Public water laboratories test drinking and waste water for traces of volatile organic compounds by purge and trap. They tender for a benchtop vial autosampler that feeds an existing concentrator day and night. It takes water from sealed vials, measures a portion and sends it on with purge gas. It then rinses its path from a vial of clean water kept among the samples.

Samples are acid-preserved, and wetted surfaces must neither hold nor add organics. The user must be able to replace the measuring volume if it is fouled. Leaks must drain away and never reach mains parts. The concentrator stands on the sampler to save bench space.

Clear hoods over vials and needle come under a separate lot. The sampler provides their mounts and must not move vials or needle while the vial hood is off.

The maker is an instrument firm with its own machining, sheet-metal, printing and electronics assembly. It has suppliers for castings, mouldings, springs, coatings and catalogue parts.

| Target or limit | Value |
|---|---|
| Yearly volume | 300 |
| Vials | 54 places, 40 mL, 27 mm across, 99.7 mm high with cap; 3.7 kg full |
| Measured portion | 5 mL ± 5% |
| Any vial to any other, needle lowered | 60 s |
| Needle drive | 100 N, for septa that grip on withdrawal |
| Force of the descending needle on an obstruction | 70 N at most |
| Bench space, all positions, without hoods, hoses and concentrator | 440 wide, 620 deep, 500 mm high |
| Mass without vials | 25 kg |
| Concentrator | 160 N on four 12 mm pegs, 230 mm apart across; 255 mm apart front to back on the left, 284 mm on the right, rear pair in line |
| Gas | 172 to 207 kPa, 3.18 mm tube |
| Mains | 115 or 230 V, 100 W |
| Safety | IEC 61010-1 |

# The design

**Fitting 54 vials under a concentrator**

The concentrator takes the top of the machine, so the vials must live below it and the needle must work where nothing stands above. That puts the needle at the front edge and makes the vials come to it.

A needle on two horizontal axes over a fixed rack would need its gantry and a 110 mm vertical stroke exactly where the concentrator stands. A single ring of vials at 35 mm spacing needs a pitch circle of 54 × 35 / π = 602 mm, which is over the 440 mm width. Two or three rings fit, but then something has to shift between rings, with a motor of its own.

I put the vials on a spiral that falls 32.5 mm a turn, from 144 mm radius inwards. The tray is then 335 mm across. A groove of the same spiral, milled under the turntable, rides on a fixed brass pin directly below the needle. As the table turns, the groove moves it along two rods, so one motor gives both motions. The price is that the tray comes forward by 32.5 × 1180 / 360 = 106.5 mm.

**Turning and carrying the tray**

Carriage, table, tray and full vials weigh about 0.8 + 3.6 + 3.7 = 8.1 kg, or 79 N. They hang on two hardened 8 mm rods in sintered bushes. With 40 N in the middle of a 160 mm span, a rod sags 40 × 160³ / (48 × 210 000 × 199) = 0.08 mm. Two milled bars hold the rods under the inner floor. The rear one is 330 mm long and takes its load out towards the floor's folded skirts.

At a friction of 0.25 the slide needs 20 N. Driving it through the spiral takes 20 × 0.0325 / 2π = 0.1 N m, and rubbing on the groove's flank at 144 mm takes 20 × 0.2 × 0.144 = 0.6 N m. A NEMA 17 stepper gives 0.22 N m at 1 A. Through 17 to 266 teeth that is 3.4 N m before losses, and I rate it at 1.6. The teeth are module 1.25, hobbed straight into the turntable's rim. Two dowels and a bored motor seat fix the mesh, so there is nothing to set.

When the needle presses at 144 mm from the axis, 59 N would put 8.5 N m on two small bearings 17 mm apart. The brass pin therefore has a 20 mm collar that backs the table up under the piercing point. A shim sets the gap to between 0.2 and 0.3 mm.

The tray is three laser-cut acetal plates on hexagon posts. At 300 a year I don't want a mould for a 335 mm part. The user slides the tray in against two posts, and a cone on the spindle catches it up to 3 mm off centre. Turning it then drops it over a key pin.

**Piercing without breaking anything**

The needle is a 1.59 mm stainless tube inside a 2.1 mm sleeve. Gas enters by the sleeve and water leaves by the needle. At the 85 mm sampling stroke the sleeve opens 3 mm under the septum, and a check valve in its line keeps sample out of the gas side. The full 110 mm stroke leaves the tip 10 mm above the glass.

A lead screw of 2.54 mm lead runs inside a slotted aluminium column. It is belt-driven from a NEMA 23 stepper behind. A rack would be faster, but on a pinion of 10 mm radius the motor's 0.25 N m gives only 25 N. The screw's friction also holds the needle without a brake. The motor gives 0.25 N m at 0.45 A, or 0.167 N m at the screw through 30 to 20 teeth. With 40% efficiency the force is 2π × 0.167 × 0.4 / 0.00254 = 165 N.

That is too much to put on an obstruction, so the nut pushes down through a spring preloaded to 45 N. After 1.2 mm, at 52 N, a finger breaks a light beam and the drive stops. The spring's travel ends at 59 N. Upwards the nut bears directly on the needle's slider, so the full force is there to withdraw. An acetal guide with an 18 mm foot holds the vial down by its cap, whose opening is 14 mm.

**Measuring 5 mL**

A syringe would give any volume, but its sliding seal sits in the sample and carries traces over. I use a fixed loop on a bought six-port valve with a PTFE plug. The loop is 1361 mm of tube with a 2.175 mm bore: 3.715 mm² × 1361 mm = 5.06 mL. A geared stepper turns the valve 60° between hard stops. To change the loop, the user opens a small door, slackens two screws through it and lifts the cover off.

**Water above, mains behind**

Valve, pumps and gas valves sit in a bay on the left. Its floor is a folded aluminium tray with a dam, a bulkhead and a drain spigot welded in. The brackets stand on flush clinch studs, so the pan's floor has no open hole but its drain. The dam is 5.5 mm high over roughly 124 × 247 mm, so the pan holds about 170 mL if the drain blocks. At 100 mL/min from one pump that is under two minutes. Then it runs over the dam onto the shelf, so a leak sensor that stops the pumps has to be added before release. Transformer and rectifier stand behind the bulkhead. The mains lead hangs in a drip loop and enters through a collared grommet.

**Sheet, harness and assembly**

At this volume the housing is laser-cut and folded, with pressed-in nuts and studs. The chassis is 3 mm aluminium. The shelf, which bears the needle drive and the concentrator, is 1.9 mm S355 steel. The deck stands 18 mm above it, and the harness runs in that channel, one lane per cable, down to the logic board at the rear; the carousel's three cables run under the inner floor instead. Plugs differ in series or pin count wherever their pin-outs differ.

The carousel drive is built complete on the inner floor. Shelf, needle drive and side bay form a second unit, which drops onto four studs. The floor then slides in from the front and is held by four screws, so it comes out again for service with the shelf in place. Logic board, rear panel, deck and covers follow. The logic board is unscrewed from below and slides out at the rear once the rear panel is off.

**Check against the brief**

- **Vials:** met, 54 places; caps pass 8 mm under the needle guide.
- **Portion:** 5.06 mL at nominal size, but not shown with tolerances: 0.05 mm more bore gives 5.29 mL, over the 5.25 mL allowed. Each loop's length has to be matched to its tube's bore; that and the valve's passages are to be tested.
- **Change of vial:** met, 1186° / 36°/s + 2 × 110 / 20 = 44 s against 60 s, without acceleration.
- **Needle drive:** 165 N calculated against 100 N; screw efficiency to be tested, with the slider's friction and the motor's loss of torque at speed, which the sum leaves out. Downwards the drive stops at 52 N, so whether that pierces every septum is to be tested too.
- **Obstruction:** 59 N against 70 N at the end of the spring, if the motor stops within 1.3 mm of the trip; to be tested. On the way up the full 165 N acts, and only the motor's torque limits the tray's push forwards, so the hoods have to keep hands out.
- **Width:** met, 396 of 440 mm over the screw heads.
- **Depth:** met, 557 of 620 mm from the tray at its furthest forward to the rear gland.
- **Height:** met, 429 of 500 mm at the tube guide; the soft sample line arches a little above it.
- **Mass:** 20.0 kg by estimate, over my own budget of 19.1 kg but within the limit of 25 kg; to be weighed.
- **Concentrator:** pegs placed as given. The left pair stands far from the side walls, so the shelf's sag under 160 N is to be tested. There are 13 mm between shelf and caps, and 8 mm under the lowest stud ends.
- **Gas:** inlet as given. The gap between needle and sleeve is only 0.055 mm, so flow is to be tested.
- **Mains:** met; the loads take 1.5 A at 24 V, 36 W, from a 100 VA transformer. At the unregulated supply's highest 29 V that is 44 W before losses, against 100 W.
- **Hood interlock:** met; lifting the vial hood opens its switch, which removes the enable from both drivers. The switch is of a type without a service position, in which the machine would run open.
- **Hood mounts:** four pins inside the side walls and two ball studs beside the needle; to be tested with the hoods.
- **Leaks:** missed in part; the fittings of valve and pumps stand over the pan, but the needle's fittings and the waste line's elbow, check valve and pinch valve stand outside it, over the shelf, which has no drain of its own. Leaks from all of these must be caught and led to the drain; the room for that has to be worked out, and the result is to be tested. The model that follows has neither this nor the pan's leak sensor yet, and it can't be released until it has both.
- **Wetted surfaces:** the loop seals on PTFE O-rings, because FKM may hold organics; carry-over after a rinse from the clean vial is to be tested, and the rings' tightness too. The filter union's brass ferrules touch acidified samples and must be changed for acid-resistant ones.
- **Day-and-night use:** wear of the acetal nut and of the brass pin in its groove is to be tested.
- **IEC 61010-1:** not shown; insulation distances, earth bonding, spillage and single faults, such as a stuck hood switch, are to be assessed and tested.

The weak spots are my own trade-offs. With the vial hood's switch alone, the needle would run on under a lifted needle hood. That hood therefore has a switch too, behind the front beam and in series with the first. The hoods' supplier has to provide a 4 mm peg for it, which enters by a 5 mm hole and meets the plunger 4 mm below the beam's top. There is no emergency stop; lifting either hood stops both drives. Leads of one kind fit each other's sockets; swapped, they work the wrong part but harm no circuit. That stays open until the plugs are coded or a start-up check finds the swap. A needle or carousel motor on the valve's socket would escape the interlock, so the valve motor has a PH plug of four ways: the other motors' XH plugs don't enter its socket, and no other PH plug has four. Six large sheets are brushed by hand before bending, and that work is not costed. The data link's protocol still has to be agreed with the concentrator's supplier.

design.py (build123d, millimetres) builds the pieces and their assembly, and ends with product, the parts list, where each made piece names the folder of its shop programs. Its other words: bodies: what moves as one, the first standing still; joins: how the copies of a body hold; joints: a tree, each at 0 in the pose drawn; after: joints that move first; holds_by: the pair that keeps a setting, or hand, or load; stops: copies that meet at the end of a range; couples: gears, screws, belts and cables; springs: their two ends; cables: drawn only; order: each copy with the way it comes from, and how far; show: about six seconds of the product at work; carries: the load of its use; yearly: how many are made in a year; spec: the ratings, loads, sizes and flows of such a product; drives: what moves each axis; tools: tool points with their payload; unit: two parts of one bought reducer or screw; tolerances: datums, sizes and fits that matter, by piece. Part 1 of 4:

FILE: design.py
"""Carousel vial autosampler for purge and trap: 54 places on a spiral, a coaxial needle, a loop valve."""

import math

from build123d import *


# Housing. x = 0 is the middle, y = 0 the front edge; the folded sheets share this frame.
HALF, DEPTH, FOOT_H = 197, 425, 6
WALL, WALL_BEND = 3.04, 6  # chassis
SHEET, BEND = 1.52, 2  # covers and brackets
SHELF_T = 1.9  # bears the needle drive and the concentrator
EDGE_BREAK = 0.2  # on the sheets that are too large to tumble: their blanks are brushed on both sides before bending
SEAM = 0.35  # between the side cover's front and its sides
INNER = HALF - WALL
SIDE = INNER - 0.26  # what lies between the walls without touching them
PAN_Z = FOOT_H + WALL
LEFT_Z, RIGHT_Z, BEAM_Z = 194, 217, 241
LEFT_EAR, RIGHT_EAR = 29, 88
FLOOR_Z, APRON_Y = 62, 6
FLOOR_PLAY = 0.4  # on each side, so that the coated floor slides in between the walls; its screws then draw the skirts out to them
FLOOR_HALF, FLOOR_GRIP = INNER - FLOOR_PLAY, WALL + FLOOR_PLAY + SHEET
PARTITION_Y, PARTITION_HALF, PARTITION_TOP = 372, 184, 182  # no finger passes it to the mains inlet, yet it slides out under the needle drive
SHELF_Z, SKIRT_Z, SKIRT_Y = 195, 165, 27.5
UNDER_SHELF = SHELF_Z - SHELF_T
BEAM_Y, BEAM_BACK = 3, 49
NOTCH = (-18.5, 29.5, 13)  # for the needle column: left, right, front
TUBE_HOLES = [(-36.5, 15.5), (-25, 15.5)]
DECK_POST, DECK_LEFT, DECK_FRONT, DECK_LIP = 20, -62, 93, 420.5
DECK_Z = UNDER_SHELF + DECK_POST + SHEET
DECK_CUT, DECK_HOLE, DECK_HOLE_D = (49, 124), (4, 337), 77
PANEL_Y = 424.5
BAY_X, BAY_Y, BAY_Z, LOOP_Z = -66, 117, 355, 296
TRAY_Z = SHELF_Z + SHEET  # floor of the side bay
BAY_MID = (BAY_X - HALF) / 2
RIM_X, RIM_Z, TRAY_Y, DAM_Z = BAY_X - SHEET - 0.5, 204, (52, 420), 202  # of the bay's tray; the dam is its lowest edge
DRAIN_AT, DRAIN_D, DRAIN_WALL, DRAIN_Z, HOSE_D = (-178, 280), 7.938, 1, 183, 9.5
WEEP_HOLES, WEEP_D = [(x, 250) for x in (-172, 172)], 6  # let a spill through the floor and the pan, clear of drive and mains
BULKHEAD_Y, PUMP_X, PUMP_Y, PUMP_ZS = 305, -161.5, 249, (242, 306)
TRANSFORMER_Y, GAS_AT, GAS_H = 360, (-112, 202), 18
GAS_STATIONS, GALLERY_X, GALLERY_Z = (-12, 0, 12), -3.5, 6
MAINS_HOLE, TUBE_DROP, HARNESS_Y = (-170, 407), (-56, 385), 385
INLET_AT, SELECTOR_AT, OUTLET_AT, GAS_IN_AT, DRAIN_OUT_AT = (-150, 64), (-150, 120), (-56, 97), (-20, 141), (-45, 24)  # x, z on the rear panel
LAMP_AT, PINCH_AT, CHECK_AT, COVER_SWITCH_AT = (156, 218), (117, 88), (68, 93), (175, 35)
HOOD_SWITCH_AT = (40, 214)  # x, z behind the front beam: the needle hood's switch
ELBOW_AT, GAS_CHECK_AT = (48, CHECK_AT[1], SHELF_Z + 4.5), (-77, 100, TRAY_Z + 4.5)
DOOR_Y, DOOR_GAP, HINGE_Y, HINGE_R, LEAF = 4.5, 0.8, 5.2, 1.6, 0.8
HINGE_Z = LOOP_Z - SHEET - HINGE_R
PULL_Z, PULL_L, PULL_OUT, PULL_THREAD = 268.5, 49, 14.5, 6
BOARD_AT, BOARD_L, BOARD_W, BOARD_POST, PCB = (26, 330), 158, 91, 12, 1.6  # logic board: unscrewed from below, it slides out at the rear
BOARD_Z = PAN_Z + BOARD_POST
BOARD_HOLES = [(x, y) for x in (5, 153) for y in (5, 68)]
LANE_X, LANE_PITCH = 50, 7.6  # one lane and one socket for each cable of the harness
PORTS = {"RS-232": (18, 32, 14), "expansion": (52, 32, 14), "data link": (80, 17, 19), "contacts": (101, 17, 13), "standards": (130, 24, 12)}  # x on the board, width, height
DSUB_HOLES = [(PORTS[name][0] + x, BOARD_W - 9.1) for name in ("RS-232", "expansion") for x in (-12.5, 12.5)]  # D-sub 9
AC_L, AC_W, AC_Z = 100, 64, 313  # rectifier board
AC_HOLES, AC_IN, AC_OUT = [(x, y) for x in (-45, 45) for y in (-27, 27)], (-18.5, 21), (34.5, 0)

# Carousel. The vials and the groove under the turntable lie on the same spiral.
NEEDLE_X, NEEDLE_Y = 0, 25
SPIRAL_R, SPIRAL_PITCH, PLACE_STEP, PLACES = 144, 32.5, 35, 54
FIRST_PLACE, TURN_RANGE = -2.5, (-6, 1180)
AXIS_Y = NEEDLE_Y + SPIRAL_R  # the tray parks with its first place under the needle
PLATE_D, PLATE_T, VIAL_HOLE = 335, 6.35, 28.6
POST_AF, LOWER_POST, UPPER_POST, POST_R, POST_TURN = 6.35, 22, 32, 153, 18
KEY_R, KEY_TURN = 161, 6
MODULE, TABLE_TEETH, PINION_TEETH, BACKLASH = 1.25, 266, 17, 0.1  # the finest teeth that the hob cuts on this rim
TABLE_T, RIM_T, PLATFORM_D, TABLE_TOP = 8.5, 5, 310, 74
TABLE_Z = TABLE_TOP - TABLE_T
GROOVE_W, GROOVE_DEEP = 7, 4
FLANGE_D, FLANGE_T, FLANGE_PCD, SHOULDER_D = 34, 4, 25, 12.5  # the spindle's flange lies under the table
PILOT_D, PILOT_H = 14, 3  # its cone of 90 degrees catches the tray 3 off centre
RECESS_D, TABLE_BORE = FLANGE_D + 0.5, PILOT_D + 0.02
STOP_D, STOP_H, STOP_GAP, STOP_ANGLE = 12.7, 28, 1.5, 35  # two posts stop the tray over the cone
FOLLOWER_SHIM = 1  # picked from 0.8 to 1.2, to leave 0.2 to 0.3 between collar and table
MID_PLATE_Z = TABLE_TOP + PLATE_T + LOWER_POST
TOP_PLATE_Z = MID_PLATE_Z + PLATE_T + UPPER_POST
CARRIAGE_HALF, CARRIAGE_Y, CARRIAGE_Z, CARRIAGE_H = 50, (-20, 32), 31, 24
ARM_Z, ARM_T = CARRIAGE_Z + CARRIAGE_H, 3.04
ROD_X, ROD_Z, ROD_L, BAR_Y, BAR_T, BAR_Z = 40, 43, 180, 32, 10, 35
ROD_D = 7.98  # 8 f7, for sintered bushes to ISO 2795, which close to 8 H7 in their seats
BAR_H = FLOOR_Z - SHEET - BAR_Z
FRONT_BAR_HALF, REAR_BAR_HALF, BAR_SENSOR_X = 52, 165, 28
FRONT_BAR_XS, REAR_BAR_XS = (-46, 46), (-158, -46, 46, 158)  # their screws
MESH = MODULE * (TABLE_TEETH + PINION_TEETH) / 2
PINION_Z, PINION_FACE, PINION_HUB, PINION_L = 65, 8, 14, 14
ARM_HOLES, ARM_DOWELS = [(x, y) for x in (-18, 18) for y in (-12, 24)], [(x, 6) for x in (-17, 17)]
TRAVEL = SPIRAL_PITCH * TURN_RANGE[1] / 360
FLOOR_SLOTS = {"Spindle": (AXIS_Y - TRAVEL / 2, 18), "Pinion": (AXIS_Y + MESH - TRAVEL / 2, 11)}  # middle and width of their ways through the floor
READER_HOLES = [(-18, y) for y in (-7, 7)]

# Needle drive
COLUMN_X, COLUMN_Y, COLUMN_D, COLUMN_BORE = -15, 32, 20.637, 16
COLUMN_Z, COLUMN_FRONT, COLUMN_TOP, COLUMN_SLOPE = 214.5, 382.5, 396, 35
SPIGOT_D, SPIGOT_L, PLUG_D, PLUG_Z, PLUG_T = 20, 11, 17.5, 377, 5
JOURNAL_D = 3.94  # the lead screw's upper end runs free in its bush of 4 once that is pressed in
STROKE, FLOAT, LEAD = 110, 2.5, 2.54
SAMPLE_STROKE = 85  # 70% of the needle's depth in the vial, for the 5 mL loop; the full stroke is for the 25 mL loop and the wash
SLOT_W, SLOT_TOP, HOME_Z = 5, 373, 372
BASE_X, BASE_Y, BASE_H, BOSS_H = (-40, 20), (16, 119), 18, 30
BOSS_X, BOSS_Y = (-29, -2.5), (18, 46)
COLUMN_SCREW_Z, COLUMN_DOWEL_Z = 220, 217.5
BASE_TOP = SHELF_Z + BASE_H
BEARING_Z, BELT_Z, BELT_ROOM, BELT_SLACK = COLUMN_Z - 6, 195, 12, 2  # the motor slides 2 each way
PULLEY_TOP, PULLEY_SCREW_Z = BELT_Z + 11.5, BELT_Z + 8  # both pulleys have their hubs up
BELT_TEETH, SCREW_TEETH, MOTOR_TEETH, BELT_PITCH, BELT_SPAN = 79, 20, 30, 2, 53.9
MOTOR_X = -10
MOTOR_Y = COLUMN_Y + math.sqrt(BELT_SPAN**2 - (MOTOR_X - COLUMN_X) ** 2)
BELT_TURN = math.degrees(math.atan2(MOTOR_Y - COLUMN_Y, MOTOR_X - COLUMN_X))
NEMA23, NEMA23_PITCH, NEMA23_PILOT, NEMA23_FLANGE = 56.4, 47.14, 38.1, 5.5
NEMA17, NEMA17_PITCH, NEMA17_PILOT = 42.3, 31, 22
VIAL_SENSOR_AT, VIAL_SENSOR_Z = (9.5, 32), 189
SLIDER_D, SLIDER_Z, SLIDER_L, SLIDER_FLAT = 15.75, 334, 42, 7.5
NUT_Z, NUT_H, WINDOW_W = 365, 8, 10.5
WINDOW_Z = (NUT_Z - FLOAT, NUT_Z + NUT_H)
LIGHT_Z, TRIP, FINGER_D = 365, 1.2, 2  # the finger breaks the float sensor's light after 1.2 of float
FINGER_Z = LIGHT_Z + TRIP + FINGER_D / 2
SPRING_Z, SPRING_D, SPRING_WIRE, SPRING_FREE, SPRING_COILS = 350.5, 9.6, 1.2, 22, 6  # 45 N at rest, 52 N at the trip, 59 N at the stop
MANIFOLD_W, MANIFOLD_Y, MANIFOLD_Z, MANIFOLD_H = 8, (14.5, 36), 338, 23
MANIFOLD_TOP = MANIFOLD_Z + MANIFOLD_H
GAS_PORT_Y, CROSS_Z, PORT_DEEP, SLEEVE_SEAT = 18.3, 351, 7.2, 9.5
KEY_SCREW_ZS, KEY_SEAT, KEY_GROOVE, SENSOR_SCREW_Z = (341.5, 347.5), 3.2, 0.8, 356
KEY_T = NEEDLE_X - MANIFOLD_W / 2 + KEY_GROOVE - COLUMN_X - SLIDER_FLAT
KEY_L = MANIFOLD_H
NUT_NOSE = 4.5  # how far the tube nuts go into their ports
UNION_Z, UNION_L, UNION_THREAD, UNION_PORT = 373.5, 14, 5, 6.5
NEEDLE_D, NEEDLE_WALL, NEEDLE_L, NEEDLE_TOP, TIP_L = 1.59, 0.3, 178, UNION_Z + UNION_PORT, 4
SIDE_HOLE_D, SIDE_HOLE_AT = 0.6, 5
SLEEVE_D, SLEEVE_WALL, SLEEVE_L, SLEEVE_TOP = 2.1, 0.2, 90, MANIFOLD_Z + SLEEVE_SEAT  # opens 3 under the septum at the sampling stroke
VIAL_H, SEPTUM_T, CAP_T = 95.25, 3.2, 1.25  # 40 mL vial, thread 24-400: 99.7 with septum and cap
GUIDE_Z, SCREW_END, CLIP_T = 188, 188.5, 0.7  # 8 above the caps, of which lifting the tray off its cone takes 3
CLIP_Z = PULLEY_TOP - 16 - CLIP_T
TUBE_GUIDE = dict(z=396, d=3.2, wall=0.4, rise=7, r=24, angle=45, out=11, turn=236)

# Loop valve
VALVE_Z, VALVE_D, VALVE_L, VALVE_Y, VALVE_TURN = 264, 52, 24, BAY_Y - 0.5, 60
VALVE_HOLES, VALVE_POST_D, VALVE_POST_L = [(x, 0) for x in (-19, 19)], 6, 30
PLATE_Y = VALVE_Y + SHEET + VALVE_POST_L
COUPLING_Y, COUPLING_D, COUPLING_L, COUPLING_BORE, COUPLING_SCREWS, COUPLING_PIN = VALVE_Y + 3, 20, 24, 6.02, (5, 15.5), 20.5
PIN_D, PIN_L, STOP_R, VALVE_SENSOR_R = 4, 30, 31, 23.5
LOOP_D, LOOP_WALL, LOOP_R, LOOP_LEGS, LOOP_STEP = 3.175, 0.5, 12, 16, 1.8  # 1361 long with a bore of 2.17: 5 mL
LOOP_FRONT, LOOP_LEG, LOOP_END = VALVE_Y - 92, 46, VALVE_Y - 16
LOOP_SPAN = math.sqrt((2 * LOOP_R) ** 2 - LOOP_STEP**2)
LOOP_STACK = (LOOP_LEGS - 1) * LOOP_STEP

# Thread: pitch, clearance hole
THREADS = {2: (0.4, 2.4), 2.5: (0.45, 2.9), 3: (0.5, 3.4), 4: (0.7, 4.5), 5: (0.8, 5.5), 6: (1, 6.6), 8: (1.25, 9)}
CLINCH_HOLE, SINK_D = {2.5: 4.2, 3: 4.2, 4: 5.4}, 6.8
SENSOR_D, SENSOR_PITCH, LEAD_IN = 5, 0.5, 0.4
DOWEL_SEAT, DOWEL_SLIP, PIN_SEAT, TARGET_SEAT = 2.97, 3.02, 3.97, 5.97  # for ISO 2338 pins of 3, 4 and 6
PORT_D, PORT_CORE, BARB_D = 5, 4.2, 2.4  # M5 fittings; barbs for tube 3.2 x 1.6

# Ways for a piece's z axis
DOWN, RIGHT, LEFT, FRONT, REAR = (180, 0, 0), (0, 90, 0), (0, -90, 0), (90, 0, 0), (-90, 0, 0)
LOW = (Align.CENTER, Align.CENTER, Align.MIN)
CUT = Mode.SUBTRACT


def polar(r, degrees):
    return r * math.cos(math.radians(degrees)), r * math.sin(math.radians(degrees))


def spiral(turned, out=0):
    """The point of the turntable that lies under the needle after so many degrees; out: beside the track."""
    r, fall = SPIRAL_R - SPIRAL_PITCH * turned / 360, SPIRAL_PITCH / (2 * math.pi)
    way = -90 - turned
    return Vector(polar(r, way)) + Vector(polar(out, way - math.degrees(math.atan2(fall, r))))


def place_turns():
    """How far the carousel turns to each place: priority, 51 samples, wash and waste."""
    turns = [FIRST_PLACE]
    while len(turns) < PLACES:
        low, high = turns[-1], turns[-1] + 90
        while high - low > 1e-4:
            middle = (low + high) / 2
            low, high = (middle, high) if (spiral(middle) - spiral(turns[-1])).length < PLACE_STEP else (low, middle)
        turns.append(low)
    return turns


def groove_turns():
    """Where the arcs of the groove meet."""
    first, last = TURN_RANGE
    return [first + (last - first) * k / 40 for k in range(41)]


def behind(places, grip):
    """The places of the nuts for these screws."""
    return [place * Location((0, 0, -grip), DOWN) for place in places]


def square(pitch):
    return [(x, y) for x in (-pitch / 2, pitch / 2) for y in (-pitch / 2, pitch / 2)]


PLACE_TURNS = place_turns()
POSTS = [polar(17, -30), *[polar(POST_R, -90 + POST_TURN + 120 * k) for k in range(3)]]
KEY_AT = polar(KEY_R, -90 + KEY_TURN)
TRAY_STOPS = [Vector(0, AXIS_Y, FLOOR_Z) + Vector(polar((PLATE_D + STOP_D) / 2 + STOP_GAP, 90 + way * STOP_ANGLE)) for way in (-1, 1)]
FLANGE_HOLES = [polar(FLANGE_PCD / 2, 120 * k) for k in range(3)]
PORT_R = math.hypot(LOOP_STACK, LOOP_SPAN) / 2
VALVE_PORTS = [polar(PORT_R, math.degrees(math.atan2(LOOP_SPAN, LOOP_STACK)) + 60 * k) for k in range(6)]  # loop, gas, concentrator, loop, needle, pump
STOP_TURN = VALVE_TURN / 2 + math.degrees(math.asin((PIN_D + VALVE_POST_D) / 2 / STOP_R))
VALVE_POSTS = [*[polar(STOP_R, -90 + way * STOP_TURN) for way in (1, -1)], (-28, 11), (28, 11)]  # the lower two are the valve's stops
DOOR_ROOM = HINGE_R - BEND + math.sqrt(BEND**2 - (BEND - DOOR_GAP) ** 2)  # the open door's sides stop on the cover's bends
DOOR_SWING = round(90 + math.degrees(math.atan2(DOOR_ROOM, HINGE_Y) - math.asin((HINGE_Y - DOOR_Y) / math.hypot(DOOR_ROOM, HINGE_Y))), 1)
VALVE_SENSORS = [polar(VALVE_SENSOR_R, -90 + way * VALVE_TURN / 2) for way in (1, -1)]
GEARBOX_HOLES = [polar(14, 90 * k) for k in range(4)]
GAS_HOLES = [(7, y) for y in (-23.5, 23.5)]
GAS_VALVE_HOLES = [(x, y) for y in GAS_STATIONS for x in (-8.5, 8.5)]
BASE_HOLES = [(x, y) for x in (-34.5, 14.5) for y in (22, 86)]
MOTOR_HOLES = [(MOTOR_X + x, MOTOR_Y + y) for x, y in square(NEMA23_PITCH)]

# Fasteners: each place is the face that the head bears on, with z out of the work
SIDES = ((-1, LEFT), (1, RIGHT))
FEET = [Location((x, y, FOOT_H), DOWN) for x in (-165, 165) for y in (55, 385)]
FOOT_SCREWS = [place * Location((0, 0, 2.5)) for place in FEET]
COVER_PINS = [Location((s * HALF, 10, z), way) for s, way in SIDES for z in (89.5, 172)]
SHELF_STUDS = [Location((s * HALF, y, 176), way) for s, way in SIDES for y in (90, 330)]
FLOOR_SCREWS = [Location((s * HALF, y, 29), way) for s, way in SIDES for y in (28, 154)]
EARTH_STUDS = {  # by sheet, with its thickness; the first takes the incoming earth alone
    "Chassis": (WALL, [Location((x, 392, FOOT_H), DOWN) for x in (-115, -90)]), "Rear panel": (SHEET, [Location((-110, PANEL_Y, 45), REAR)]),
    "Bay tray": (SHEET, [Location((-135, 408, SHELF_Z), DOWN)]), "Side cover": (SHEET, [Location((BAY_X, 408, 240), RIGHT)]),
    "Inner floor": (SHEET, [Location((-85, PARTITION_Y, 90), FRONT)]), "Shelf": (SHELF_T, [Location((-85, 400, SHELF_Z))]),
}
EARTH_PLACES = {sheet: places for sheet, (_, places) in EARTH_STUDS.items()}
BOARD_POSTS = [Location((BOARD_AT[0] + x, BOARD_AT[1] + y, FOOT_H), DOWN) for x, y in BOARD_HOLES]
PANEL_SCREWS = [Location((x, 413, FOOT_H), DOWN) for x in (-140, 0, 140)]
PANEL_TOP_SCREWS = [Location((x, PANEL_Y, 182), REAR) for x in (-120, 10, 140)]
INLET_SCREWS = [Location((INLET_AT[0] + x, PANEL_Y + 3, INLET_AT[1]), REAR) for x in (-20, 20)]
SELECTOR_SCREWS = [Location((SELECTOR_AT[0] + x, PANEL_Y + 1, SELECTOR_AT[1]), REAR) for x in (-16, 16)]
BEAM_SCREWS = [Location((x, 17, UNDER_SHELF), DOWN) for x in (-178, -49, 29, 178)]
BASE_SCREWS = [Location((x, y, UNDER_SHELF), DOWN) for x, y in BASE_HOLES]
LOCATORS = [Location((x, y, DECK_Z)) for x, y in ((-47, 145), (183, 116), (-47, 400), (183, 400))]
COVER_STUDS = [Location((x, y, BAY_Z)) for x, y in ((-168, 235.5), (-97.5, 235.5), (-138, 176))]
BEAM_STUDS = [Location((x, 26, BEAM_Z)) for x in (-48.5, 36)]
COVER_SCREWS = [Location((-HALF, y, 203), LEFT) for y in (167, 387)]
TAB_XS, TAB_W, TAB_LEG, TAB_SCREW_Z = (-39, 39), 14, 20, 281  # the loop cover's tabs; their screws are reached through its door
LOOP_SCREWS = [Location((BAY_MID + x, VALVE_Y - SHEET, TAB_SCREW_Z), FRONT) for x in TAB_XS]
PULL_SCREWS = [Location((BAY_MID + x, DOOR_Y + SHEET, PULL_Z), REAR) for x in (-19, 19)]
POST_SCREWS = [Location((BAY_MID + x, VALVE_Y, VALVE_Z + z), FRONT) for x, z in VALVE_POSTS]
VALVE_SCREWS = [Location((BAY_MID + x, VALVE_Y + SHEET, VALVE_Z + z), REAR) for x, z in VALVE_HOLES]
VALVE_FOOT = [Location((BAY_MID + x, VALVE_Y + 13, TRAY_Z + SHEET)) for x in (-37, 37)]
PUMP_FOOT = [Location((PUMP_X + 13, PUMP_Y + y, TRAY_Z + SHEET)) for y in (-41, 41)]
TRAY_NUTS = [Location((x, y, UNDER_SHELF), DOWN) for x, y in ((-170, 108), (-93, 108), (-133, 208), (-133, 290))]
TRANSFORMER_SCREWS = [Location((BAY_MID + x, TRANSFORMER_Y + y, TRAY_Z + 1.5)) for x in (-34, 34) for y in (-27, 27)]
GAS_NUTS = [Location((GAS_AT[0] + x, GAS_AT[1] + y, TRAY_Z + GAS_H)) for x, y in GAS_HOLES]
PUMP_SCREWS = [Location((PUMP_X - 3, PUMP_Y + y, z), LEFT) for z in PUMP_ZS for y in (-33, 33)]
AC_POSTS = [Location((BAY_MID + x, BULKHEAD_Y, AC_Z + y), FRONT) for x, y in AC_HOLES]
PINCH_H = 12.5
PINCH_SCREWS = [Location((PINCH_AT[0] + x, PINCH_AT[1], SHELF_Z + PINCH_H)) for x in (-11, 11)]
SWITCH_SCREWS = [Location((COVER_SWITCH_AT[0] + x, COVER_SWITCH_AT[1] + 2.5, SHELF_Z + 6.4)) for x in (-4.75, 4.75)]
HOOD_SWITCH_SCREWS = [Location((HOOD_SWITCH_AT[0] + x, BEAM_Y, HOOD_SWITCH_AT[1] - 2.5), FRONT) for x in (-4.75, 4.75)]
BAR_YS = (BAR_Y, BAR_Y + ROD_L - BAR_T)
BAR_SCREWS = [Location((x, y + BAR_T / 2, FLOOR_Z)) for y, xs in zip(BAR_YS, (FRONT_BAR_XS, REAR_BAR_XS)) for x in xs]
ROD_SCREWS = [Location((x, y + BAR_T / 2, ROD_Z - 8), DOWN) for y in BAR_YS for x in (-ROD_X, ROD_X)]
STOP_SCREWS = behind([Location(at) for at in TRAY_STOPS], SHEET)
ARM_SCREWS = [Location((x, AXIS_Y + y, ARM_Z + ARM_T)) for x, y in ARM_HOLES + [(x, MESH + y) for x, y in square(NEMA17_PITCH)]]
COLUMN_SCREWS = [Location((BOSS_X[0], COLUMN_Y, COLUMN_SCREW_Z), LEFT), Location((COLUMN_X, BOSS_Y[0], COLUMN_SCREW_Z), FRONT)]
GROMMETS = [Location((*TUBE_DROP, SHELF_Z)), Location((*MAINS_HOLE, TRAY_Z)), Location((*DRAIN_AT, FLOOR_Z))]
GROMMET_HOLE, HARNESS_L, HARNESS_W = 14, 146, 16
HARNESS_X = LANE_X + 8 * LANE_PITCH


# ---------------------------------------------------------------- features that recur


def block(x, y, z, mode=Mode.ADD):
    """A box between the limits x, y and z."""
    with Locations((sum(x) / 2, sum(y) / 2, sum(z) / 2)):
        Box(abs(x[1] - x[0]), abs(y[1] - y[0]), abs(z[1] - z[0]), mode=mode)


def rod(d, low, high, at=(0, 0), mode=Mode.ADD):
    with Locations((*at, low)):
        Cylinder(d / 2, high - low, align=LOW, mode=mode)


def hexagon(af, low, high, mode=Mode.ADD):
    with BuildSketch(Plane.XY.offset(low)) as section:
        RegularPolygon(af / 2, 6, major_radius=False)
    extrude(section.sketch, amount=high - low, mode=mode)


def holes(places, d, depth=30):
    """Holes from each place into the work."""
    with Locations(*places):
        Cylinder(d / 2, depth, align=(Align.CENTER, Align.CENTER, Align.MAX), mode=CUT)


def tapped(places, d, depth):
    """Blind threads, drilled two pitches deeper."""
    holes(places, d, depth)
    holes(places, d - THREADS[d][0], depth + 2 * THREADS[d][0])


def reamed(places, d, depth):
    """Blind seats for pins, drilled 1 deeper."""
    holes(places, d, depth)
    holes(places, round(d - 0.2, 1), depth + 1)


def countersunk(places, depth, d=THREADS[3][1], mouth=SINK_D):
    """90 degrees; for M3 to ISO 10642, if no sizes are given."""
    holes(places, d, depth)
    with Locations(*places):
        Cone(0.5, mouth / 2, mouth / 2 - 0.5, align=(Align.CENTER, Align.CENTER, Align.MAX), mode=CUT)


def turned(outline):
    """A body of revolution about z from its (radius, z) outline."""
    with BuildSketch(Plane.XZ) as section:
        Polygon(*outline, align=None)
    revolve(section.sketch, Axis.Z)


def folded(*points, t=SHEET, r=BEND):
    """The section of a sheet with square bends. The points lie on one face, the metal to the left of their way."""
    points = [Vector(p) for p in points]
    left = [Vector(a.Y - b.Y, b.X - a.X).normalized() for a, b in zip(points, points[1:])]
    across = [left[0], *(a + b for a, b in zip(left, left[1:])), left[-1]]
    other = [p + n * t for p, n in zip(points, across)]
    with BuildSketch() as section:
        Polygon(*[(p.X, p.Y) for p in points + other[::-1]], align=None)
        for k in range(1, len(points) - 1):
            outside, inside = (points[k], other[k]) if left[k - 1].cross(left[k]).Z > 0 else (other[k], points[k])
            fillet(section.vertices().sort_by_distance(outside)[0], r + t)
            fillet(section.vertices().sort_by_distance(inside)[0], r)
    return section.sketch


def along_x(section, start, end):
    """A section drawn in y and z."""
    extrude(Plane.YZ.offset(start) * section, amount=end - start, dir=(1, 0, 0))


def along_y(section, start, end):
    """A section drawn in x and z."""
    extrude(Plane.XZ.offset(-start) * section, amount=end - start, dir=(0, 1, 0))


def round_off(part, radius, *points):
    """Rounds the edges whose middles lie nearest to the points."""
    fillet([min(part.edges(), key=lambda e: (e.center() - Vector(p)).length) for p in points], radius)


def break_edges(part):
    """Chamfers a folded sheet's outline and cut-outs on both sides. Holes for fasteners and grommets stay square."""
    faces_at = {}
    for face in part.faces():
        for edge in face.edges():
            faces_at.setdefault(edge, []).append(face)
    sides = list(part.faces().sort_by(SortBy.AREA)[-2:])
    for face in sides:  # grows over the bends
        for edge in face.edges().filter_by(GeomType.LINE):
            sides += [other for other in faces_at[edge] if other not in sides and other.normal_at(edge @ 0.5).dot(face.normal_at(edge @ 0.5)) > 0.999]
    cut = [edge for edge, faces in faces_at.items() if sum(face in sides for face in faces) == 1]
    chamfer([edge for edge in cut if not edge.is_closed or edge.radius > GROMMET_HOLE], EDGE_BREAK)


def lead_in(part, d, pick=slice(None)):
    """Chamfers the mouths of the bores of this diameter; pick counts them from below."""
    chamfer(part.edges().filter_by(GeomType.CIRCLE).filter_by(lambda e: abs(2 * e.radius - d) < 0.005).sort_by(Axis.Z)[pick], LEAD_IN)


def gear_outline(teeth, steps):
    """Involute teeth of 20 degrees, the first on +x, each flank in so many steps."""
    pitch_r, pressure = MODULE * teeth / 2, math.radians(20)
    base_r, root_r, tip_r = pitch_r * math.cos(pressure), pitch_r - 1.25 * MODULE, pitch_r + MODULE
    involute = lambda a: math.tan(a) - a
    half = lambda r: math.degrees((math.pi * MODULE / 2 - BACKLASH) / (2 * pitch_r) + involute(pressure) - involute(math.acos(min(base_r / r, 1))))
    radii = [root_r + (tip_r - root_r) * k / steps for k in range(steps + 1)]
    tooth = [(r, -half(r)) for r in radii] + [(r, half(r)) for r in radii[::-1]]
    return Face(Wire.make_polygon([polar(r, a + 360 * k / teeth) for k in range(teeth) for r, a in tooth]))


# ---------------------------------------------------------------- housing


def make_chassis(brushed=True):
    with BuildPart() as chassis:
        along_y(folded((-HALF, BEAM_Z), (-HALF, FOOT_H), (HALF, FOOT_H), (HALF, BEAM_Z), t=WALL, r=WALL_BEND), 0, DEPTH)
        block((-HALF, -INNER), (LEFT_EAR, DEPTH), (LEFT_Z, BEAM_Z), CUT)
        block((INNER, HALF), (RIGHT_EAR, DEPTH), (RIGHT_Z, BEAM_Z), CUT)
        round_off(chassis, 3, (HALF - WALL / 2, RIGHT_EAR, BEAM_Z), (HALF - WALL / 2, 0, BEAM_Z), (HALF - WALL / 2, DEPTH, RIGHT_Z))
        holes(FEET + COVER_PINS, CLINCH_HOLE[3], WALL)
        holes(SHELF_STUDS + EARTH_PLACES["Chassis"], 4, WALL)
        holes([(x, y, PAN_Z) for x, y in WEEP_HOLES], WEEP_D, WALL)
        holes(PANEL_SCREWS + BOARD_POSTS, THREADS[3][1], WALL)
        countersunk(FLOOR_SCREWS, WALL)
        if brushed:
            break_edges(chassis)
    return chassis.part


def make_inner_floor():
    """Floor of the carousel chamber, with the apron in front and the chamber's rear wall."""
    under = FLOOR_Z - SHEET
    with BuildPart() as floor:
        along_x(folded((PARTITION_Y, PARTITION_TOP), (PARTITION_Y, FLOOR_Z), (APRON_Y, FLOOR_Z), (APRON_Y, PAN_Z + 0.26)), -SIDE, SIDE)
        round_off(floor, WALL_BEND, *[(s * SIDE, APRON_Y + SHEET / 2, PAN_Z) for s in (-1, 1)])
        for s in (-1, 1):
            block((s * (INNER - 5), s * HALF), (APRON_Y + 6, DEPTH), (under, SHELF_Z), CUT)
            block((s * PARTITION_HALF, s * HALF), (PARTITION_Y - 6, DEPTH), (under, SHELF_Z), CUT)
        along_y(folded((FLOOR_HALF, 18), (FLOOR_HALF, FLOOR_Z), (-FLOOR_HALF, FLOOR_Z), (-FLOOR_HALF, 18)), APRON_Y + 8, PARTITION_Y - 8)
        with BuildSketch(Plane.XY.offset(under)):
            for y, width in FLOOR_SLOTS.values():
                with Locations((0, y)):
                    SlotCenterToCenter(TRAVEL + 2, width, rotation=90)
        extrude(amount=SHEET, mode=CUT)
        holes([(NEEDLE_X, NEEDLE_Y, FLOOR_Z)], 6.2, SHEET)
        holes(BAR_SCREWS, THREADS[3][1], SHEET)
        holes(STOP_SCREWS, THREADS[4][1], SHEET)
        holes([(x, y, FLOOR_Z) for x, y in WEEP_HOLES], WEEP_D, SHEET)
        holes(GROMMETS[2:], GROMMET_HOLE, SHEET)
        holes(EARTH_PLACES["Inner floor"], 4, SHEET)
        holes(FLOOR_SCREWS, CLINCH_HOLE[3], FLOOR_GRIP)
    return floor.part


def make_shelf(brushed=True):
    """Ceiling of the carousel chamber."""
    back = PANEL_Y - SHEET
    with BuildPart() as shelf:
        along_y(folded((INNER, SKIRT_Z), (INNER, SHELF_Z), (-INNER, SHELF_Z), (-INNER, SKIRT_Z), t=SHELF_T), SKIRT_Y, back - 7)
        along_x(folded((back, 174), (back, SHELF_Z), (10, SHELF_Z), t=SHELF_T), 9 - INNER, INNER - 9)
        for stud in SHELF_STUDS:  # open slots drop over the studs
            x, y, z = stud.position
            with BuildSketch(Plane.YZ.offset(x)):
                with Locations((y, z - 10.3)):
                    SlotCenterToCenter(20, 4.6, rotation=90)
            extrude(amount=WALL + SHELF_T, both=True, mode=CUT)
        with BuildSketch(Plane.XY.offset(UNDER_SHELF)):
            with Locations((-12.5, 60)):
                RectangleRounded(31, 84, 4)  # belt and pulleys
            with Locations((0, 31)):
                RectangleRounded(26, 26, 4)  # needle guide and vial sensor
            with Locations((7, 19)):
                Rectangle(14, 14, align=(Align.MIN, Align.CENTER), mode=CUT)
            with Locations((HARNESS_X, HARNESS_Y)):
                SlotOverall(HARNESS_L, HARNESS_W)
        extrude(amount=SHELF_T, mode=CUT)
        holes([(*at, SHELF_Z) for at in (TUBE_DROP, MAINS_HOLE, DRAIN_AT)], GROMMET_HOLE, SHELF_T)
        holes(EARTH_PLACES["Shelf"], 4, SHELF_T)
        holes(BEAM_SCREWS + TRAY_NUTS, THREADS[3][1], SHELF_T)
        holes(BASE_SCREWS, THREADS[4][1], SHELF_T)
        holes(LOCATORS, 7.1)
        holes(PINCH_SCREWS + SWITCH_SCREWS, CLINCH_HOLE[3])
        holes(PANEL_TOP_SCREWS, CLINCH_HOLE[3], SHEET + SHELF_T)
        holes(TRANSFORMER_SCREWS, CLINCH_HOLE[4], 6)
        if brushed:
            break_edges(shelf)
    return shelf.part


def make_front_beam(brushed=True):
    top, (left, right, front) = (BEAM_Z - SHEET, BEAM_Z), NOTCH
    with BuildPart() as beam:
        along_x(folded((BEAM_BACK, BEAM_Z), (BEAM_Y, BEAM_Z), (BEAM_Y, SHELF_Z), (25, SHELF_Z)), -SIDE, SIDE)
        block((left, right), (front, BEAM_BACK), top, CUT)
        block((-42, left), (21.5, BEAM_BACK), top, CUT)
        block((-55, -42), (33, BEAM_BACK), top, CUT)
        block((-HALF, -55), (LEFT_EAR, BEAM_BACK), top, CUT)
        block((BASE_X[0] - 2, BASE_X[1] + 2), (BASE_Y[0] - 2, BEAM_BACK), (SHELF_Z, TRAY_Z), CUT)
        block((188, HALF), (0, BEAM_BACK), (SHELF_Z, 209), CUT)  # the carousel cover's tab enters here
        holes([(x, y, BEAM_Z) for x, y in TUBE_HOLES], 8, SHEET)
        holes([Location((LAMP_AT[0], BEAM_Y, LAMP_AT[1]), FRONT)], 8.2, SHEET)
        holes(HOOD_SWITCH_SCREWS, THREADS[2.5][1], SHEET)
        holes([(HOOD_SWITCH_AT[0] + 15.5, BEAM_Y + SHEET + 7, BEAM_Z)], 5, SHEET)  # the needle hood's peg enters here
        holes(BEAM_STUDS + BEAM_SCREWS, CLINCH_HOLE[3], SHELF_T + SHEET)
        if brushed:
            break_edges(beam)
    return beam.part


def make_deck(brushed=True):
    under = DECK_Z - SHEET
    with BuildPart() as deck:
        along_x(folded((DECK_FRONT, under), (DECK_LIP, under), (DECK_LIP, DECK_Z + 8)), DECK_LEFT, SIDE)
        block((DECK_LEFT, DECK_CUT[0]), (DECK_FRONT, DECK_CUT[1]), (under, DECK_Z), CUT)
        holes([(*DECK_HOLE, DECK_Z)], DECK_HOLE_D)
        holes(LOCATORS, THREADS[4][1])
        if brushed:
            break_edges(deck)
    return deck.part


def make_rear_panel(brushed=True):
    """Carries the ports and closes the side bay"""
    plate = (PANEL_Y - SHEET, PANEL_Y)
    with BuildPart() as panel:
        along_x(folded((404, PAN_Z), (PANEL_Y, PAN_Z), (PANEL_Y, LEFT_Z)), 7 - INNER, INNER - 7)
        block((-SIDE, SIDE), plate, (PAN_Z + 7, RIGHT_Z))
        block((SHEET + 0.3 - HALF, BAY_X - SHEET - 0.3), plate, (SHELF_Z, BAY_Z - SHEET - 2))
        with BuildSketch(Plane.XZ.offset(-PANEL_Y)):
            with Locations(INLET_AT):
                RectangleRounded(27.5, 47.5, 1)  # IEC 60320 C14 with switch and fuse
            with Locations(SELECTOR_AT):
                RectangleRounded(22, 13, 1)
            with Locations(OUTLET_AT):
                Circle(10.1)  # gland M20
            with Locations(GAS_IN_AT):
                Circle(4.1)
            with Locations(DRAIN_OUT_AT):
                Circle(5.1)
            for x, wide, high in PORTS.values():
                with Locations((BOARD_AT[0] + x, BOARD_Z + PCB - 1 + high / 2)):
                    RectangleRounded(wide, high, 1)
            with Locations((BAY_MID, 315)), GridLocations(10, 0, 9, 1):
                SlotOverall(40, 3, rotation=90)  # vents of the mains bay
        extrude(amount=SHEET, mode=CUT)
        holes(PANEL_TOP_SCREWS, THREADS[3][1], SHEET)
        holes(EARTH_PLACES["Rear panel"], 4, SHEET)
        holes(PANEL_SCREWS + INLET_SCREWS + SELECTOR_SCREWS, CLINCH_HOLE[3], 5)
        if brushed:
            break_edges(panel)
    return panel.part


def make_side_cover(brushed=True):
    """Its front corners stay open seams with a relief"""
    back = BAY_Y + BEND + SHEET + 0.5
    with BuildPart() as cover:
        along_y(folded((BAY_X, RIGHT_Z + 0.4), (BAY_X, BAY_Z), (-HALF, BAY_Z), (-HALF, LEFT_Z + 0.4)), back, DEPTH)
        block((-HALF, SHEET - HALF), (BAY_Y, back), (LEFT_Z + 0.4, BAY_Z - 4))
        block((BAY_X - SHEET, BAY_X), (BAY_Y, back), (RIGHT_Z + 0.4, BAY_Z - 4))
        along_x(folded((back + 2, BAY_Z), (BAY_Y, BAY_Z), (BAY_Y, LOOP_Z)), 4 - HALF, BAY_X - 4)
        block((SHEET + SEAM - HALF, BAY_X - SHEET - SEAM), (BAY_Y, BAY_Y + SHEET), (LOOP_Z, BAY_Z - 4))
        holes(COVER_STUDS, CLINCH_HOLE[3], SHEET)
        holes(COVER_SCREWS, THREADS[3][1], SHEET)
        holes(EARTH_PLACES["Side cover"], 4, SHEET)
        if brushed:
            break_edges(cover)
    return cover.part


EAR_TAB = (15, LEFT_EAR - 0.5)


def make_loop_cover():
    with BuildPart() as cover:
        along_y(folded((BAY_X, BEAM_Z + 0.3), (BAY_X, LOOP_Z), (-HALF, LOOP_Z), (-HALF, LEFT_Z + 0.4)), 0, VALVE_Y)
        block((-HALF, SHEET - HALF), (0, LEFT_EAR + 0.7), (LEFT_Z, BEAM_Z + 0.7), CUT)
        block((-HALF, SHEET - HALF), (EAR_TAB[0] - 1.2, LEFT_EAR + 0.7), (BEAM_Z, BEAM_Z + 4.5), CUT)
        along_y(folded((-HALF, BEAM_Z + 6), (-HALF, BEAM_Z + 0.2), (12 - HALF, BEAM_Z + 0.2)), *EAR_TAB)  # folded in over the chassis' ear, between two reliefs
        holes([Location((-HALF, 62, LEFT_Z + 1), LEFT)], 3.5, SHEET)
    return cover.part


def make_cover_tab():
    """About the middle of its outer corner. Its open slot drops over a slackened screw, so the cover lifts off for a change of loop"""
    with BuildPart() as tab:
        along_x(folded((0, -TAB_LEG), (0, 0), (-TAB_LEG, 0)), -TAB_W / 2, TAB_W / 2)
        with BuildSketch(Plane.XZ):
            SlotCenterPoint((0, -TAB_LEG), (0, TAB_SCREW_Z - LOOP_Z + SHEET), THREADS[3][1])
        extrude(amount=SHEET, mode=CUT)
    return tab.part


def make_loop_door():
    with BuildPart() as door:
        block((SHEET + DOOR_GAP - HALF, BAY_X - SHEET - DOOR_GAP), (DOOR_Y, DOOR_Y + SHEET), (BEAM_Z + 0.6, HINGE_Z - HINGE_R - 0.4))
        fillet(door.edges().filter_by(Axis.Y), 1)
        holes(PULL_SCREWS, THREADS[3][1], SHEET)
    return door.part


PULL_SECTION = [(0, -3), (0, 3), (3 - PULL_OUT, 3), (3 - PULL_OUT, 8), (-PULL_OUT, 8), (-PULL_OUT, -8), (3 - PULL_OUT, -8), (3 - PULL_OUT, -3)]
PULL_HOLES = [Location((place.position.X - BAY_MID, 0, 0), REAR) for place in PULL_SCREWS]


def make_door_pull():
    with BuildPart() as pull:
        with BuildSketch(Plane.YZ):
            Polygon(*PULL_SECTION, align=None)
        extrude(amount=PULL_L / 2, both=True)
        tapped(PULL_HOLES, 3, PULL_THREAD)
    return pull.part


PLATE_FOIL = 0.3


def make_rating_plate():
    with BuildPart() as plate:
        with BuildSketch():
            RectangleRounded(38, 30, 2.5)
        extrude(amount=PLATE_FOIL)
    return plate.part


STUD_BALL, STUD_HEX, STUD_H = 4.8, 3.5, 13
STUD_SHANK = [(0, -5), (1.1, -5), (1.5, -4.6), (1.5, -1.3), (1.1, -1.3), (1.1, 0)]
STUD_THROAT = Vector(polar(STUD_BALL / 2, -35)) + (0, STUD_H - STUD_BALL / 2)
STUD_NECK = [(3.1, STUD_HEX), (1.6, 7.5), (1.6, 8.3), (STUD_THROAT.X, STUD_THROAT.Y)]


def make_ball_stud():
    with BuildPart() as stud:
        hexagon(POST_AF, 0, STUD_HEX)
        with BuildSketch(Plane.XZ):
            with BuildLine():
                Polyline((0, STUD_H), *STUD_SHANK, (3.1, 0), *STUD_NECK)
                ThreePointArc(STUD_THROAT, (STUD_BALL / 2, STUD_H - STUD_BALL / 2), (0, STUD_H))
            make_face()
        revolve(axis=Axis.Z)
    return stud.part


LOCATOR_SHANK = [(0, -10), (1.4, -10), (2, -9.4), (2, -1.5), (1.5, -1.5), (1.5, 0)]
LOCATOR_D, LOCATOR_H, LOCATOR_EDGE = 12, 8, 2.5


def make_deck_locator():
    with BuildPart() as locator:
        turned([*LOCATOR_SHANK, (LOCATOR_D / 2, 0), (LOCATOR_D / 2, LOCATOR_H), (0, LOCATOR_H)])
        fillet(locator.edges().group_by(Axis.Z)[-1], LOCATOR_EDGE)
    return locator.part


# ---------------------------------------------------------------- side bay


TRAY_STUDS = behind(VALVE_FOOT + PUMP_FOOT, 2 * SHEET) + behind(TRAY_NUTS, SHELF_T + SHEET)  # flush clinch studs leave the wet part no open hole but its drain
GAS_STUDS = behind(GAS_NUTS, GAS_H + SHEET)


def make_bay_tray():
    """Dam, bulkhead and drain spigot are welded in, and make a tight pan under the valve's fittings and the pumps."""
    left = SHEET - HALF
    with BuildPart() as tray:
        along_y(folded((left, 212), (left, SHELF_Z), (RIM_X, SHELF_Z), (RIM_X, RIM_Z)), *TRAY_Y)
        holes(COVER_SCREWS, CLINCH_HOLE[3], 2 * SHEET)
        holes(TRAY_STUDS + GAS_STUDS, 3, SHEET)
        holes(TRANSFORMER_SCREWS, THREADS[4][1])
        holes(GROMMETS[1:2], GROMMET_HOLE)
        holes([(*DRAIN_AT, TRAY_Z)], 8)
        holes(EARTH_PLACES["Bay tray"], 4, SHEET)
    return tray.part


def tray_wall(y, t, top):
    """A plate that fills the tray from rim to rim."""
    with BuildPart() as wall:
        block((2 * SHEET - HALF + 0.1, RIM_X - SHEET - 0.1), (y, y + t), (TRAY_Z, top))
        fillet(wall.edges().filter_by(Axis.Y).group_by(Axis.Z)[0], BEND)
    return wall.part


DAM_Y = TRAY_Y[0] + 4


def make_dam():
    return tray_wall(DAM_Y, SHEET, DAM_Z)


def make_drain_spigot():
    return ring(DRAIN_D, DRAIN_D - 2 * DRAIN_WALL, TRAY_Z - DRAIN_Z)


def make_valve_bracket():
    with BuildPart() as bracket:
        along_x(folded((VALVE_Y, LOOP_Z - 2 * SHEET), (VALVE_Y, TRAY_Z), (VALVE_Y + 20, TRAY_Z)), BAY_MID - 47, BAY_MID + 47)
        holes([Location((BAY_MID, VALVE_Y, VALVE_Z), FRONT)], 12.1, SHEET)
        holes(VALVE_FOOT + VALVE_SCREWS + POST_SCREWS, THREADS[3][1], SHEET)
        holes(LOOP_SCREWS, CLINCH_HOLE[3], 2 * SHEET)
    return bracket.part


def make_actuator_plate():
    with BuildPart() as plate:
        with BuildSketch():
            with Locations((0, -5)):
                RectangleRounded(66, 54, 4)
            Circle(NEMA17_PILOT / 2 + 0.1, mode=CUT)
        extrude(amount=ARM_T)
        holes([(x, y, ARM_T) for x, y in VALVE_POSTS + GEARBOX_HOLES], THREADS[3][1])
        holes([(x, y, ARM_T) for x, y in VALVE_SENSORS], SENSOR_D)
    return plate.part


SET_SCREW_HOLES = [Location((-COUPLING_D / 2, 0, z), LEFT) for z in COUPLING_SCREWS]
PIN_HOLE = Location((0, 0, 0), (0, 0, 90 - VALVE_TURN / 2)) * Location((COUPLING_D / 2, 0, COUPLING_PIN), RIGHT)

def make_valve_coupling():
    with BuildPart() as coupling:
        rod(COUPLING_D, 0, COUPLING_L)
        chamfer(coupling.edges().filter_by(GeomType.CIRCLE), 0.5)
        holes([(0, 0, COUPLING_L)], COUPLING_BORE)
        lead_in(coupling, COUPLING_BORE)
        holes(SET_SCREW_HOLES, 4, COUPLING_D / 2)
        holes([PIN_HOLE], PIN_SEAT, COUPLING_D / 2)
    return coupling.part


def loop_legs():
    """x and z of each straight of the loop, about the valve's axis."""
    return [(k * LOOP_STEP - LOOP_STACK / 2, LOOP_SPAN / 2 * (1 if k % 2 else -1)) for k in range(LOOP_LEGS)]


def make_sample_loop():
    legs, y = loop_legs(), LOOP_END
    with BuildPart() as loop:
        with BuildLine() as path:
            for k, ((x0, z0), (x1, z1)) in enumerate(zip(legs, legs[1:])):
                end, way = (LOOP_FRONT + LOOP_LEG, 1) if k % 2 else (LOOP_FRONT, -1)
                Line((x0, y, z0), (x0, end, z0))
                ThreePointArc((x0, end, z0), ((x0 + x1) / 2, end + way * LOOP_R, 0), (x1, end, z1))
                y = end
            Line((x1, y, z1), (x1, LOOP_END, z1))
        with BuildSketch(Plane((legs[0][0], LOOP_END, legs[0][1]), z_dir=(0, -1, 0))):
            Circle(LOOP_D / 2)
            Circle(LOOP_D / 2 - LOOP_WALL, mode=CUT)
        sweep(path=path.wire())
    return loop.part


def make_pump_bracket():
    with BuildPart() as bracket:
        along_y(folded((PUMP_X, PUMP_ZS[1] + 30), (PUMP_X, TRAY_Z), (PUMP_X + 20, TRAY_Z)), PUMP_Y - 48, PUMP_Y + 48)
        holes([Location((PUMP_X, PUMP_Y, z), LEFT) for z in PUMP_ZS], 37.5, SHEET)
        holes(PUMP_SCREWS, CLINCH_HOLE[3], 5)
        holes(PUMP_FOOT, THREADS[3][1])
    return bracket.part


def make_bulkhead():
    """Keeps leaks and spray from the mains parts behind it."""
    with BuildPart() as bulkhead:
        add(tray_wall(BULKHEAD_Y, WALL, BAY_Z - 5))
        holes(AC_POSTS, CLINCH_HOLE[3], WALL)
    return bulkhead.part


GAS_SIZE, GALLERY_L, OUTLET_X, GAS_WAY, GAS_THREAD = (26, 56), 42, 2.5, 2, 5.5
GAS_INLET = [Location((GALLERY_X, GAS_SIZE[1] / 2, GALLERY_Z), REAR)]
GAS_OUTLETS, OUTLET_L = [Location((GAS_SIZE[0] / 2, y, GALLERY_Z), RIGHT) for y in GAS_STATIONS], GAS_SIZE[0] / 2 - OUTLET_X + 1
GAS_WAYS = [(x, y, GAS_H) for x in (GALLERY_X, OUTLET_X) for y in GAS_STATIONS]


def make_gas_manifold():
    """One gallery feeds three valves: sleeve, transfer and water bottle."""
    with BuildPart() as manifold:
        Box(*GAS_SIZE, GAS_H, align=LOW)
        holes(GAS_INLET, PORT_CORE, GALLERY_L)
        holes(GAS_OUTLETS, PORT_CORE, OUTLET_L)
        holes(GAS_INLET + GAS_OUTLETS, PORT_D, GAS_THREAD)
        holes(GAS_WAYS, GAS_WAY, GAS_H - GALLERY_Z)
        tapped([(x, y, GAS_H) for x, y in GAS_VALVE_HOLES], 2, GAS_THREAD)
        holes([(x, y, GAS_H) for x, y in GAS_HOLES], THREADS[3][1])
    return manifold.part


def make_logic_board():
    with BuildPart() as board:
        Box(BOARD_L, BOARD_W, PCB, align=Align.MIN)
        holes([(x, y, PCB) for x, y in BOARD_HOLES + DSUB_HOLES], 3.2)
    return board.part


def make_ac_board():
    with BuildPart() as board:
        Box(AC_L, AC_W, PCB, align=LOW)
        holes([(x, y, PCB) for x, y in AC_HOLES], 3.2)
    return board.part


# ---------------------------------------------------------------- carousel


def make_vial_plate():
    with BuildPart() as plate:
        with BuildSketch():
            Circle(PLATE_D / 2)
            with Locations(*[spiral(turn) for turn in PLACE_TURNS]):
                Circle(VIAL_HOLE / 2, mode=CUT)  # 40 mL vial, 27 across
        extrude(amount=PLATE_T)
        holes([(x, y, PLATE_T) for x, y in POSTS], THREADS[3][1])
    return plate.part


BOTTOM_SCREWS = [Location((x, y, 0), DOWN) for x, y in POSTS]
CONE_SEAT, CONE_MOUTH = Location((0, 0, 0), DOWN), PILOT_D + 0.2
CONE_HOLE = CONE_MOUTH - 2 * PILOT_H


def make_bottom_plate():
    with BuildPart() as plate:
        with BuildSketch():
            Circle(PLATE_D / 2)
            with Locations(Location(polar(KEY_R + 5, -90 + KEY_TURN), -90 + KEY_TURN)):
                SlotCenterToCenter(10.4, 4.3, mode=CUT)  # takes the turntable's key pin
        extrude(amount=PLATE_T)
        countersunk([CONE_SEAT], PLATE_T, CONE_HOLE, CONE_MOUTH)  # sits on the spindle's cone
        countersunk(BOTTOM_SCREWS, PLATE_T)
    return plate.part


STOP_THREAD, STOP_TAP = [Location((0, 0, 0), DOWN)], 12


def make_tray_stop():
    with BuildPart() as stop:
        rod(STOP_D, 0, STOP_H)
        tapped(STOP_THREAD, 4, STOP_TAP)
    return stop.part


POST_THREAD = 7.5


def tray_post(length):
    with BuildPart() as post:
        hexagon(POST_AF, 0, length)
        tapped([Location((0, 0, length)), Location((0, 0, 0), DOWN)], 3, POST_THREAD)
    return post.part


def make_lower_post():
    return tray_post(LOWER_POST)


def make_upper_post():
    return tray_post(UPPER_POST)


def spiral_groove():
    turns, half = groove_turns(), GROOVE_W / 2
    with BuildSketch() as groove:
        with BuildLine():
            for out in (half, -half):
                for a, b in zip(turns, turns[1:]):
                    ThreePointArc(spiral(a, out), spiral((a + b) / 2, out), spiral(b, out))
            for end, way in ((turns[0], -0.01), (turns[-1], 0.01)):
                ThreePointArc(spiral(end, half), spiral(end) + (spiral(end + way) - spiral(end)).normalized() * half, spiral(end, -half))
        make_face()
    return groove.sketch


FLANGE_SCREWS = [Location((x, y, TABLE_T)) for x, y in FLANGE_HOLES]


def make_turntable():
    """Faced on both sides. It lifts off the spindle once its three screws are out"""
    with BuildPart() as table:
        rod(PLATFORM_D, 0, TABLE_T)
        extrude(spiral_groove(), amount=GROOVE_DEEP, dir=(0, 0, 1), mode=CUT)
        rod(RECESS_D, 0, FLANGE_T, mode=CUT)
        holes([(0, 0, TABLE_T)], TABLE_BORE)
        lead_in(table, TABLE_BORE, 0)
        countersunk(FLANGE_SCREWS, TABLE_T)
        with BuildSketch() as inside:
            Circle(PLATFORM_D / 2 - 2)
            with Locations(KEY_AT):
                Circle(PIN_SEAT / 2)
        extrude(Face(gear_outline(TABLE_TEETH, 1).outer_wire(), inside.wires()), amount=RIM_T, dir=(0, 0, 1), clean=False)
    return table.part


SPINDLE_TOP, SPINDLE_END, FLANGE_TOP = TABLE_TOP + PILOT_H, 13, TABLE_Z + FLANGE_T
SPINDLE_STEPS = [(0, SPINDLE_END), (3.2, SPINDLE_END), (4, SPINDLE_END + 0.8), (4, 25), (3.1, 25), (3.1, 27.5), (3.99, 27.5), (3.99, 33.5), (4.6, 33.5), (5, 33.9), (5, ARM_Z),
                 (SHOULDER_D / 2, ARM_Z), (SHOULDER_D / 2, TABLE_Z), (FLANGE_D / 2, TABLE_Z), (FLANGE_D / 2, FLANGE_TOP)]
SPINDLE_NOSE = [(PILOT_D / 2 - 0.01, FLANGE_TOP), (PILOT_D / 2 - 0.01, TABLE_TOP), (PILOT_D / 2 - PILOT_H, SPINDLE_TOP)]
FLANGE_THREADS = [Location((x, y, FLANGE_TOP)) for x, y in FLANGE_HOLES]


def make_spindle():
    """Its z is the height above the bench"""
    with BuildPart() as spindle:
        turned([*SPINDLE_STEPS, *SPINDLE_NOSE, (0, SPINDLE_TOP)])
        holes(FLANGE_THREADS, 3, FLANGE_T)
    return spindle.part


SPACER_L, INNER_SPACER, OUTER_SPACER = 12, (12.7, 10.2), (18.9, 16)
SPACER_BAND = 0.02  # each way on the length: both stacks of rings are clamped, so the spacers match within the bearings' end play


def make_inner_spacer():
    return ring(*INNER_SPACER, SPACER_L)


def make_outer_spacer():
    return ring(*OUTER_SPACER, SPACER_L)


PINION_SCREW_Z, PINION_BORE = 11, 5.02
PINION_THREAD = [Location((PINION_HUB / 2, 0, PINION_SCREW_Z), RIGHT)]


def make_pinion():
    with BuildPart() as pinion:
        extrude(gear_outline(PINION_TEETH, 5), amount=PINION_FACE)
        rod(PINION_HUB, PINION_FACE, PINION_L)
        holes([(0, 0, PINION_L)], PINION_BORE)
        lead_in(pinion, PINION_BORE, 0)
        holes(PINION_THREAD, 3, PINION_HUB / 2)
    return pinion.part


FOLLOWER_SHANK = [(0, -12.7), (2.3, -12.7), (3, -12), (3, -3.7), (2.3, -3.7), (2.3, -2.2), (3.04, -2.2), (3.04, 0)]
FOLLOWER_HEAD = [(10, 0), (10, 1.7), (9.5, 2.2), (GROOVE_W / 2 - 0.1, 2.2), (GROOVE_W / 2 - 0.1, 5.5), (3, 5.9), (0, 5.9)]


def make_follower():
    """Rides in the greased spiral groove; its collar backs the table up when the needle presses"""
    with BuildPart() as follower:
        turned(FOLLOWER_SHANK + FOLLOWER_HEAD)
    return follower.part


CARRIAGE_BUSHES = [Location((x, CARRIAGE_Y[1], ROD_Z - CARRIAGE_Z), REAR) for x in (-ROD_X, ROD_X)]
SEAT_D, SEAT_DEEP, CARRIAGE_BORE, BUSH_SEAT, CARRIAGE_THREAD = 19, 22, 16, 12, 6.5
HOME_TARGET, TARGET_L = Location((BAR_SENSOR_X, CARRIAGE_Y[1], ROD_Z - CARRIAGE_Z), REAR), 12  # steel, flush: the home switch sees it from 1.2 at least, and parks 1 from it
DOWEL_DEEP = 5


def make_carriage():
    with BuildPart() as carriage:
        block((-CARRIAGE_HALF, CARRIAGE_HALF), CARRIAGE_Y, (0, CARRIAGE_H))
        holes([(0, 0, CARRIAGE_H)], SEAT_D, SEAT_DEEP)  # two 6800 bearings
        holes([(0, 0, CARRIAGE_H)], CARRIAGE_BORE)
        lead_in(carriage, SEAT_D, -1)
        holes(CARRIAGE_BUSHES, BUSH_SEAT, 60)
        lead_in(carriage, BUSH_SEAT)
        tapped([(x, y, CARRIAGE_H) for x, y in ARM_HOLES], 3, CARRIAGE_THREAD)
        reamed([(x, y, CARRIAGE_H) for x, y in ARM_DOWELS], DOWEL_SEAT, DOWEL_DEEP)
        reamed([HOME_TARGET], TARGET_SEAT, TARGET_L)
        tapped([Location((x, y, 0), DOWN) for x, y in READER_HOLES], 3, CARRIAGE_THREAD)
    return carriage.part


BAR_NOTCH, ROD_SEAT, BAR_THREAD = (26, 6.5), 8.02, 7.5
ROD_SHIFT = 0.3  # each way
ROD_HOLE, ROD_SLOT_ENDS, BAR_SENSOR = ([Location((x, 0, ROD_Z - BAR_Z), FRONT) for x in xs] for xs in ((ROD_X,), (-ROD_X - ROD_SHIFT, -ROD_X + ROD_SHIFT), (BAR_SENSOR_X,)))
ROD_THREADS = [Location((x, BAR_T / 2, 0), DOWN) for x in (-ROD_X, ROD_X)]
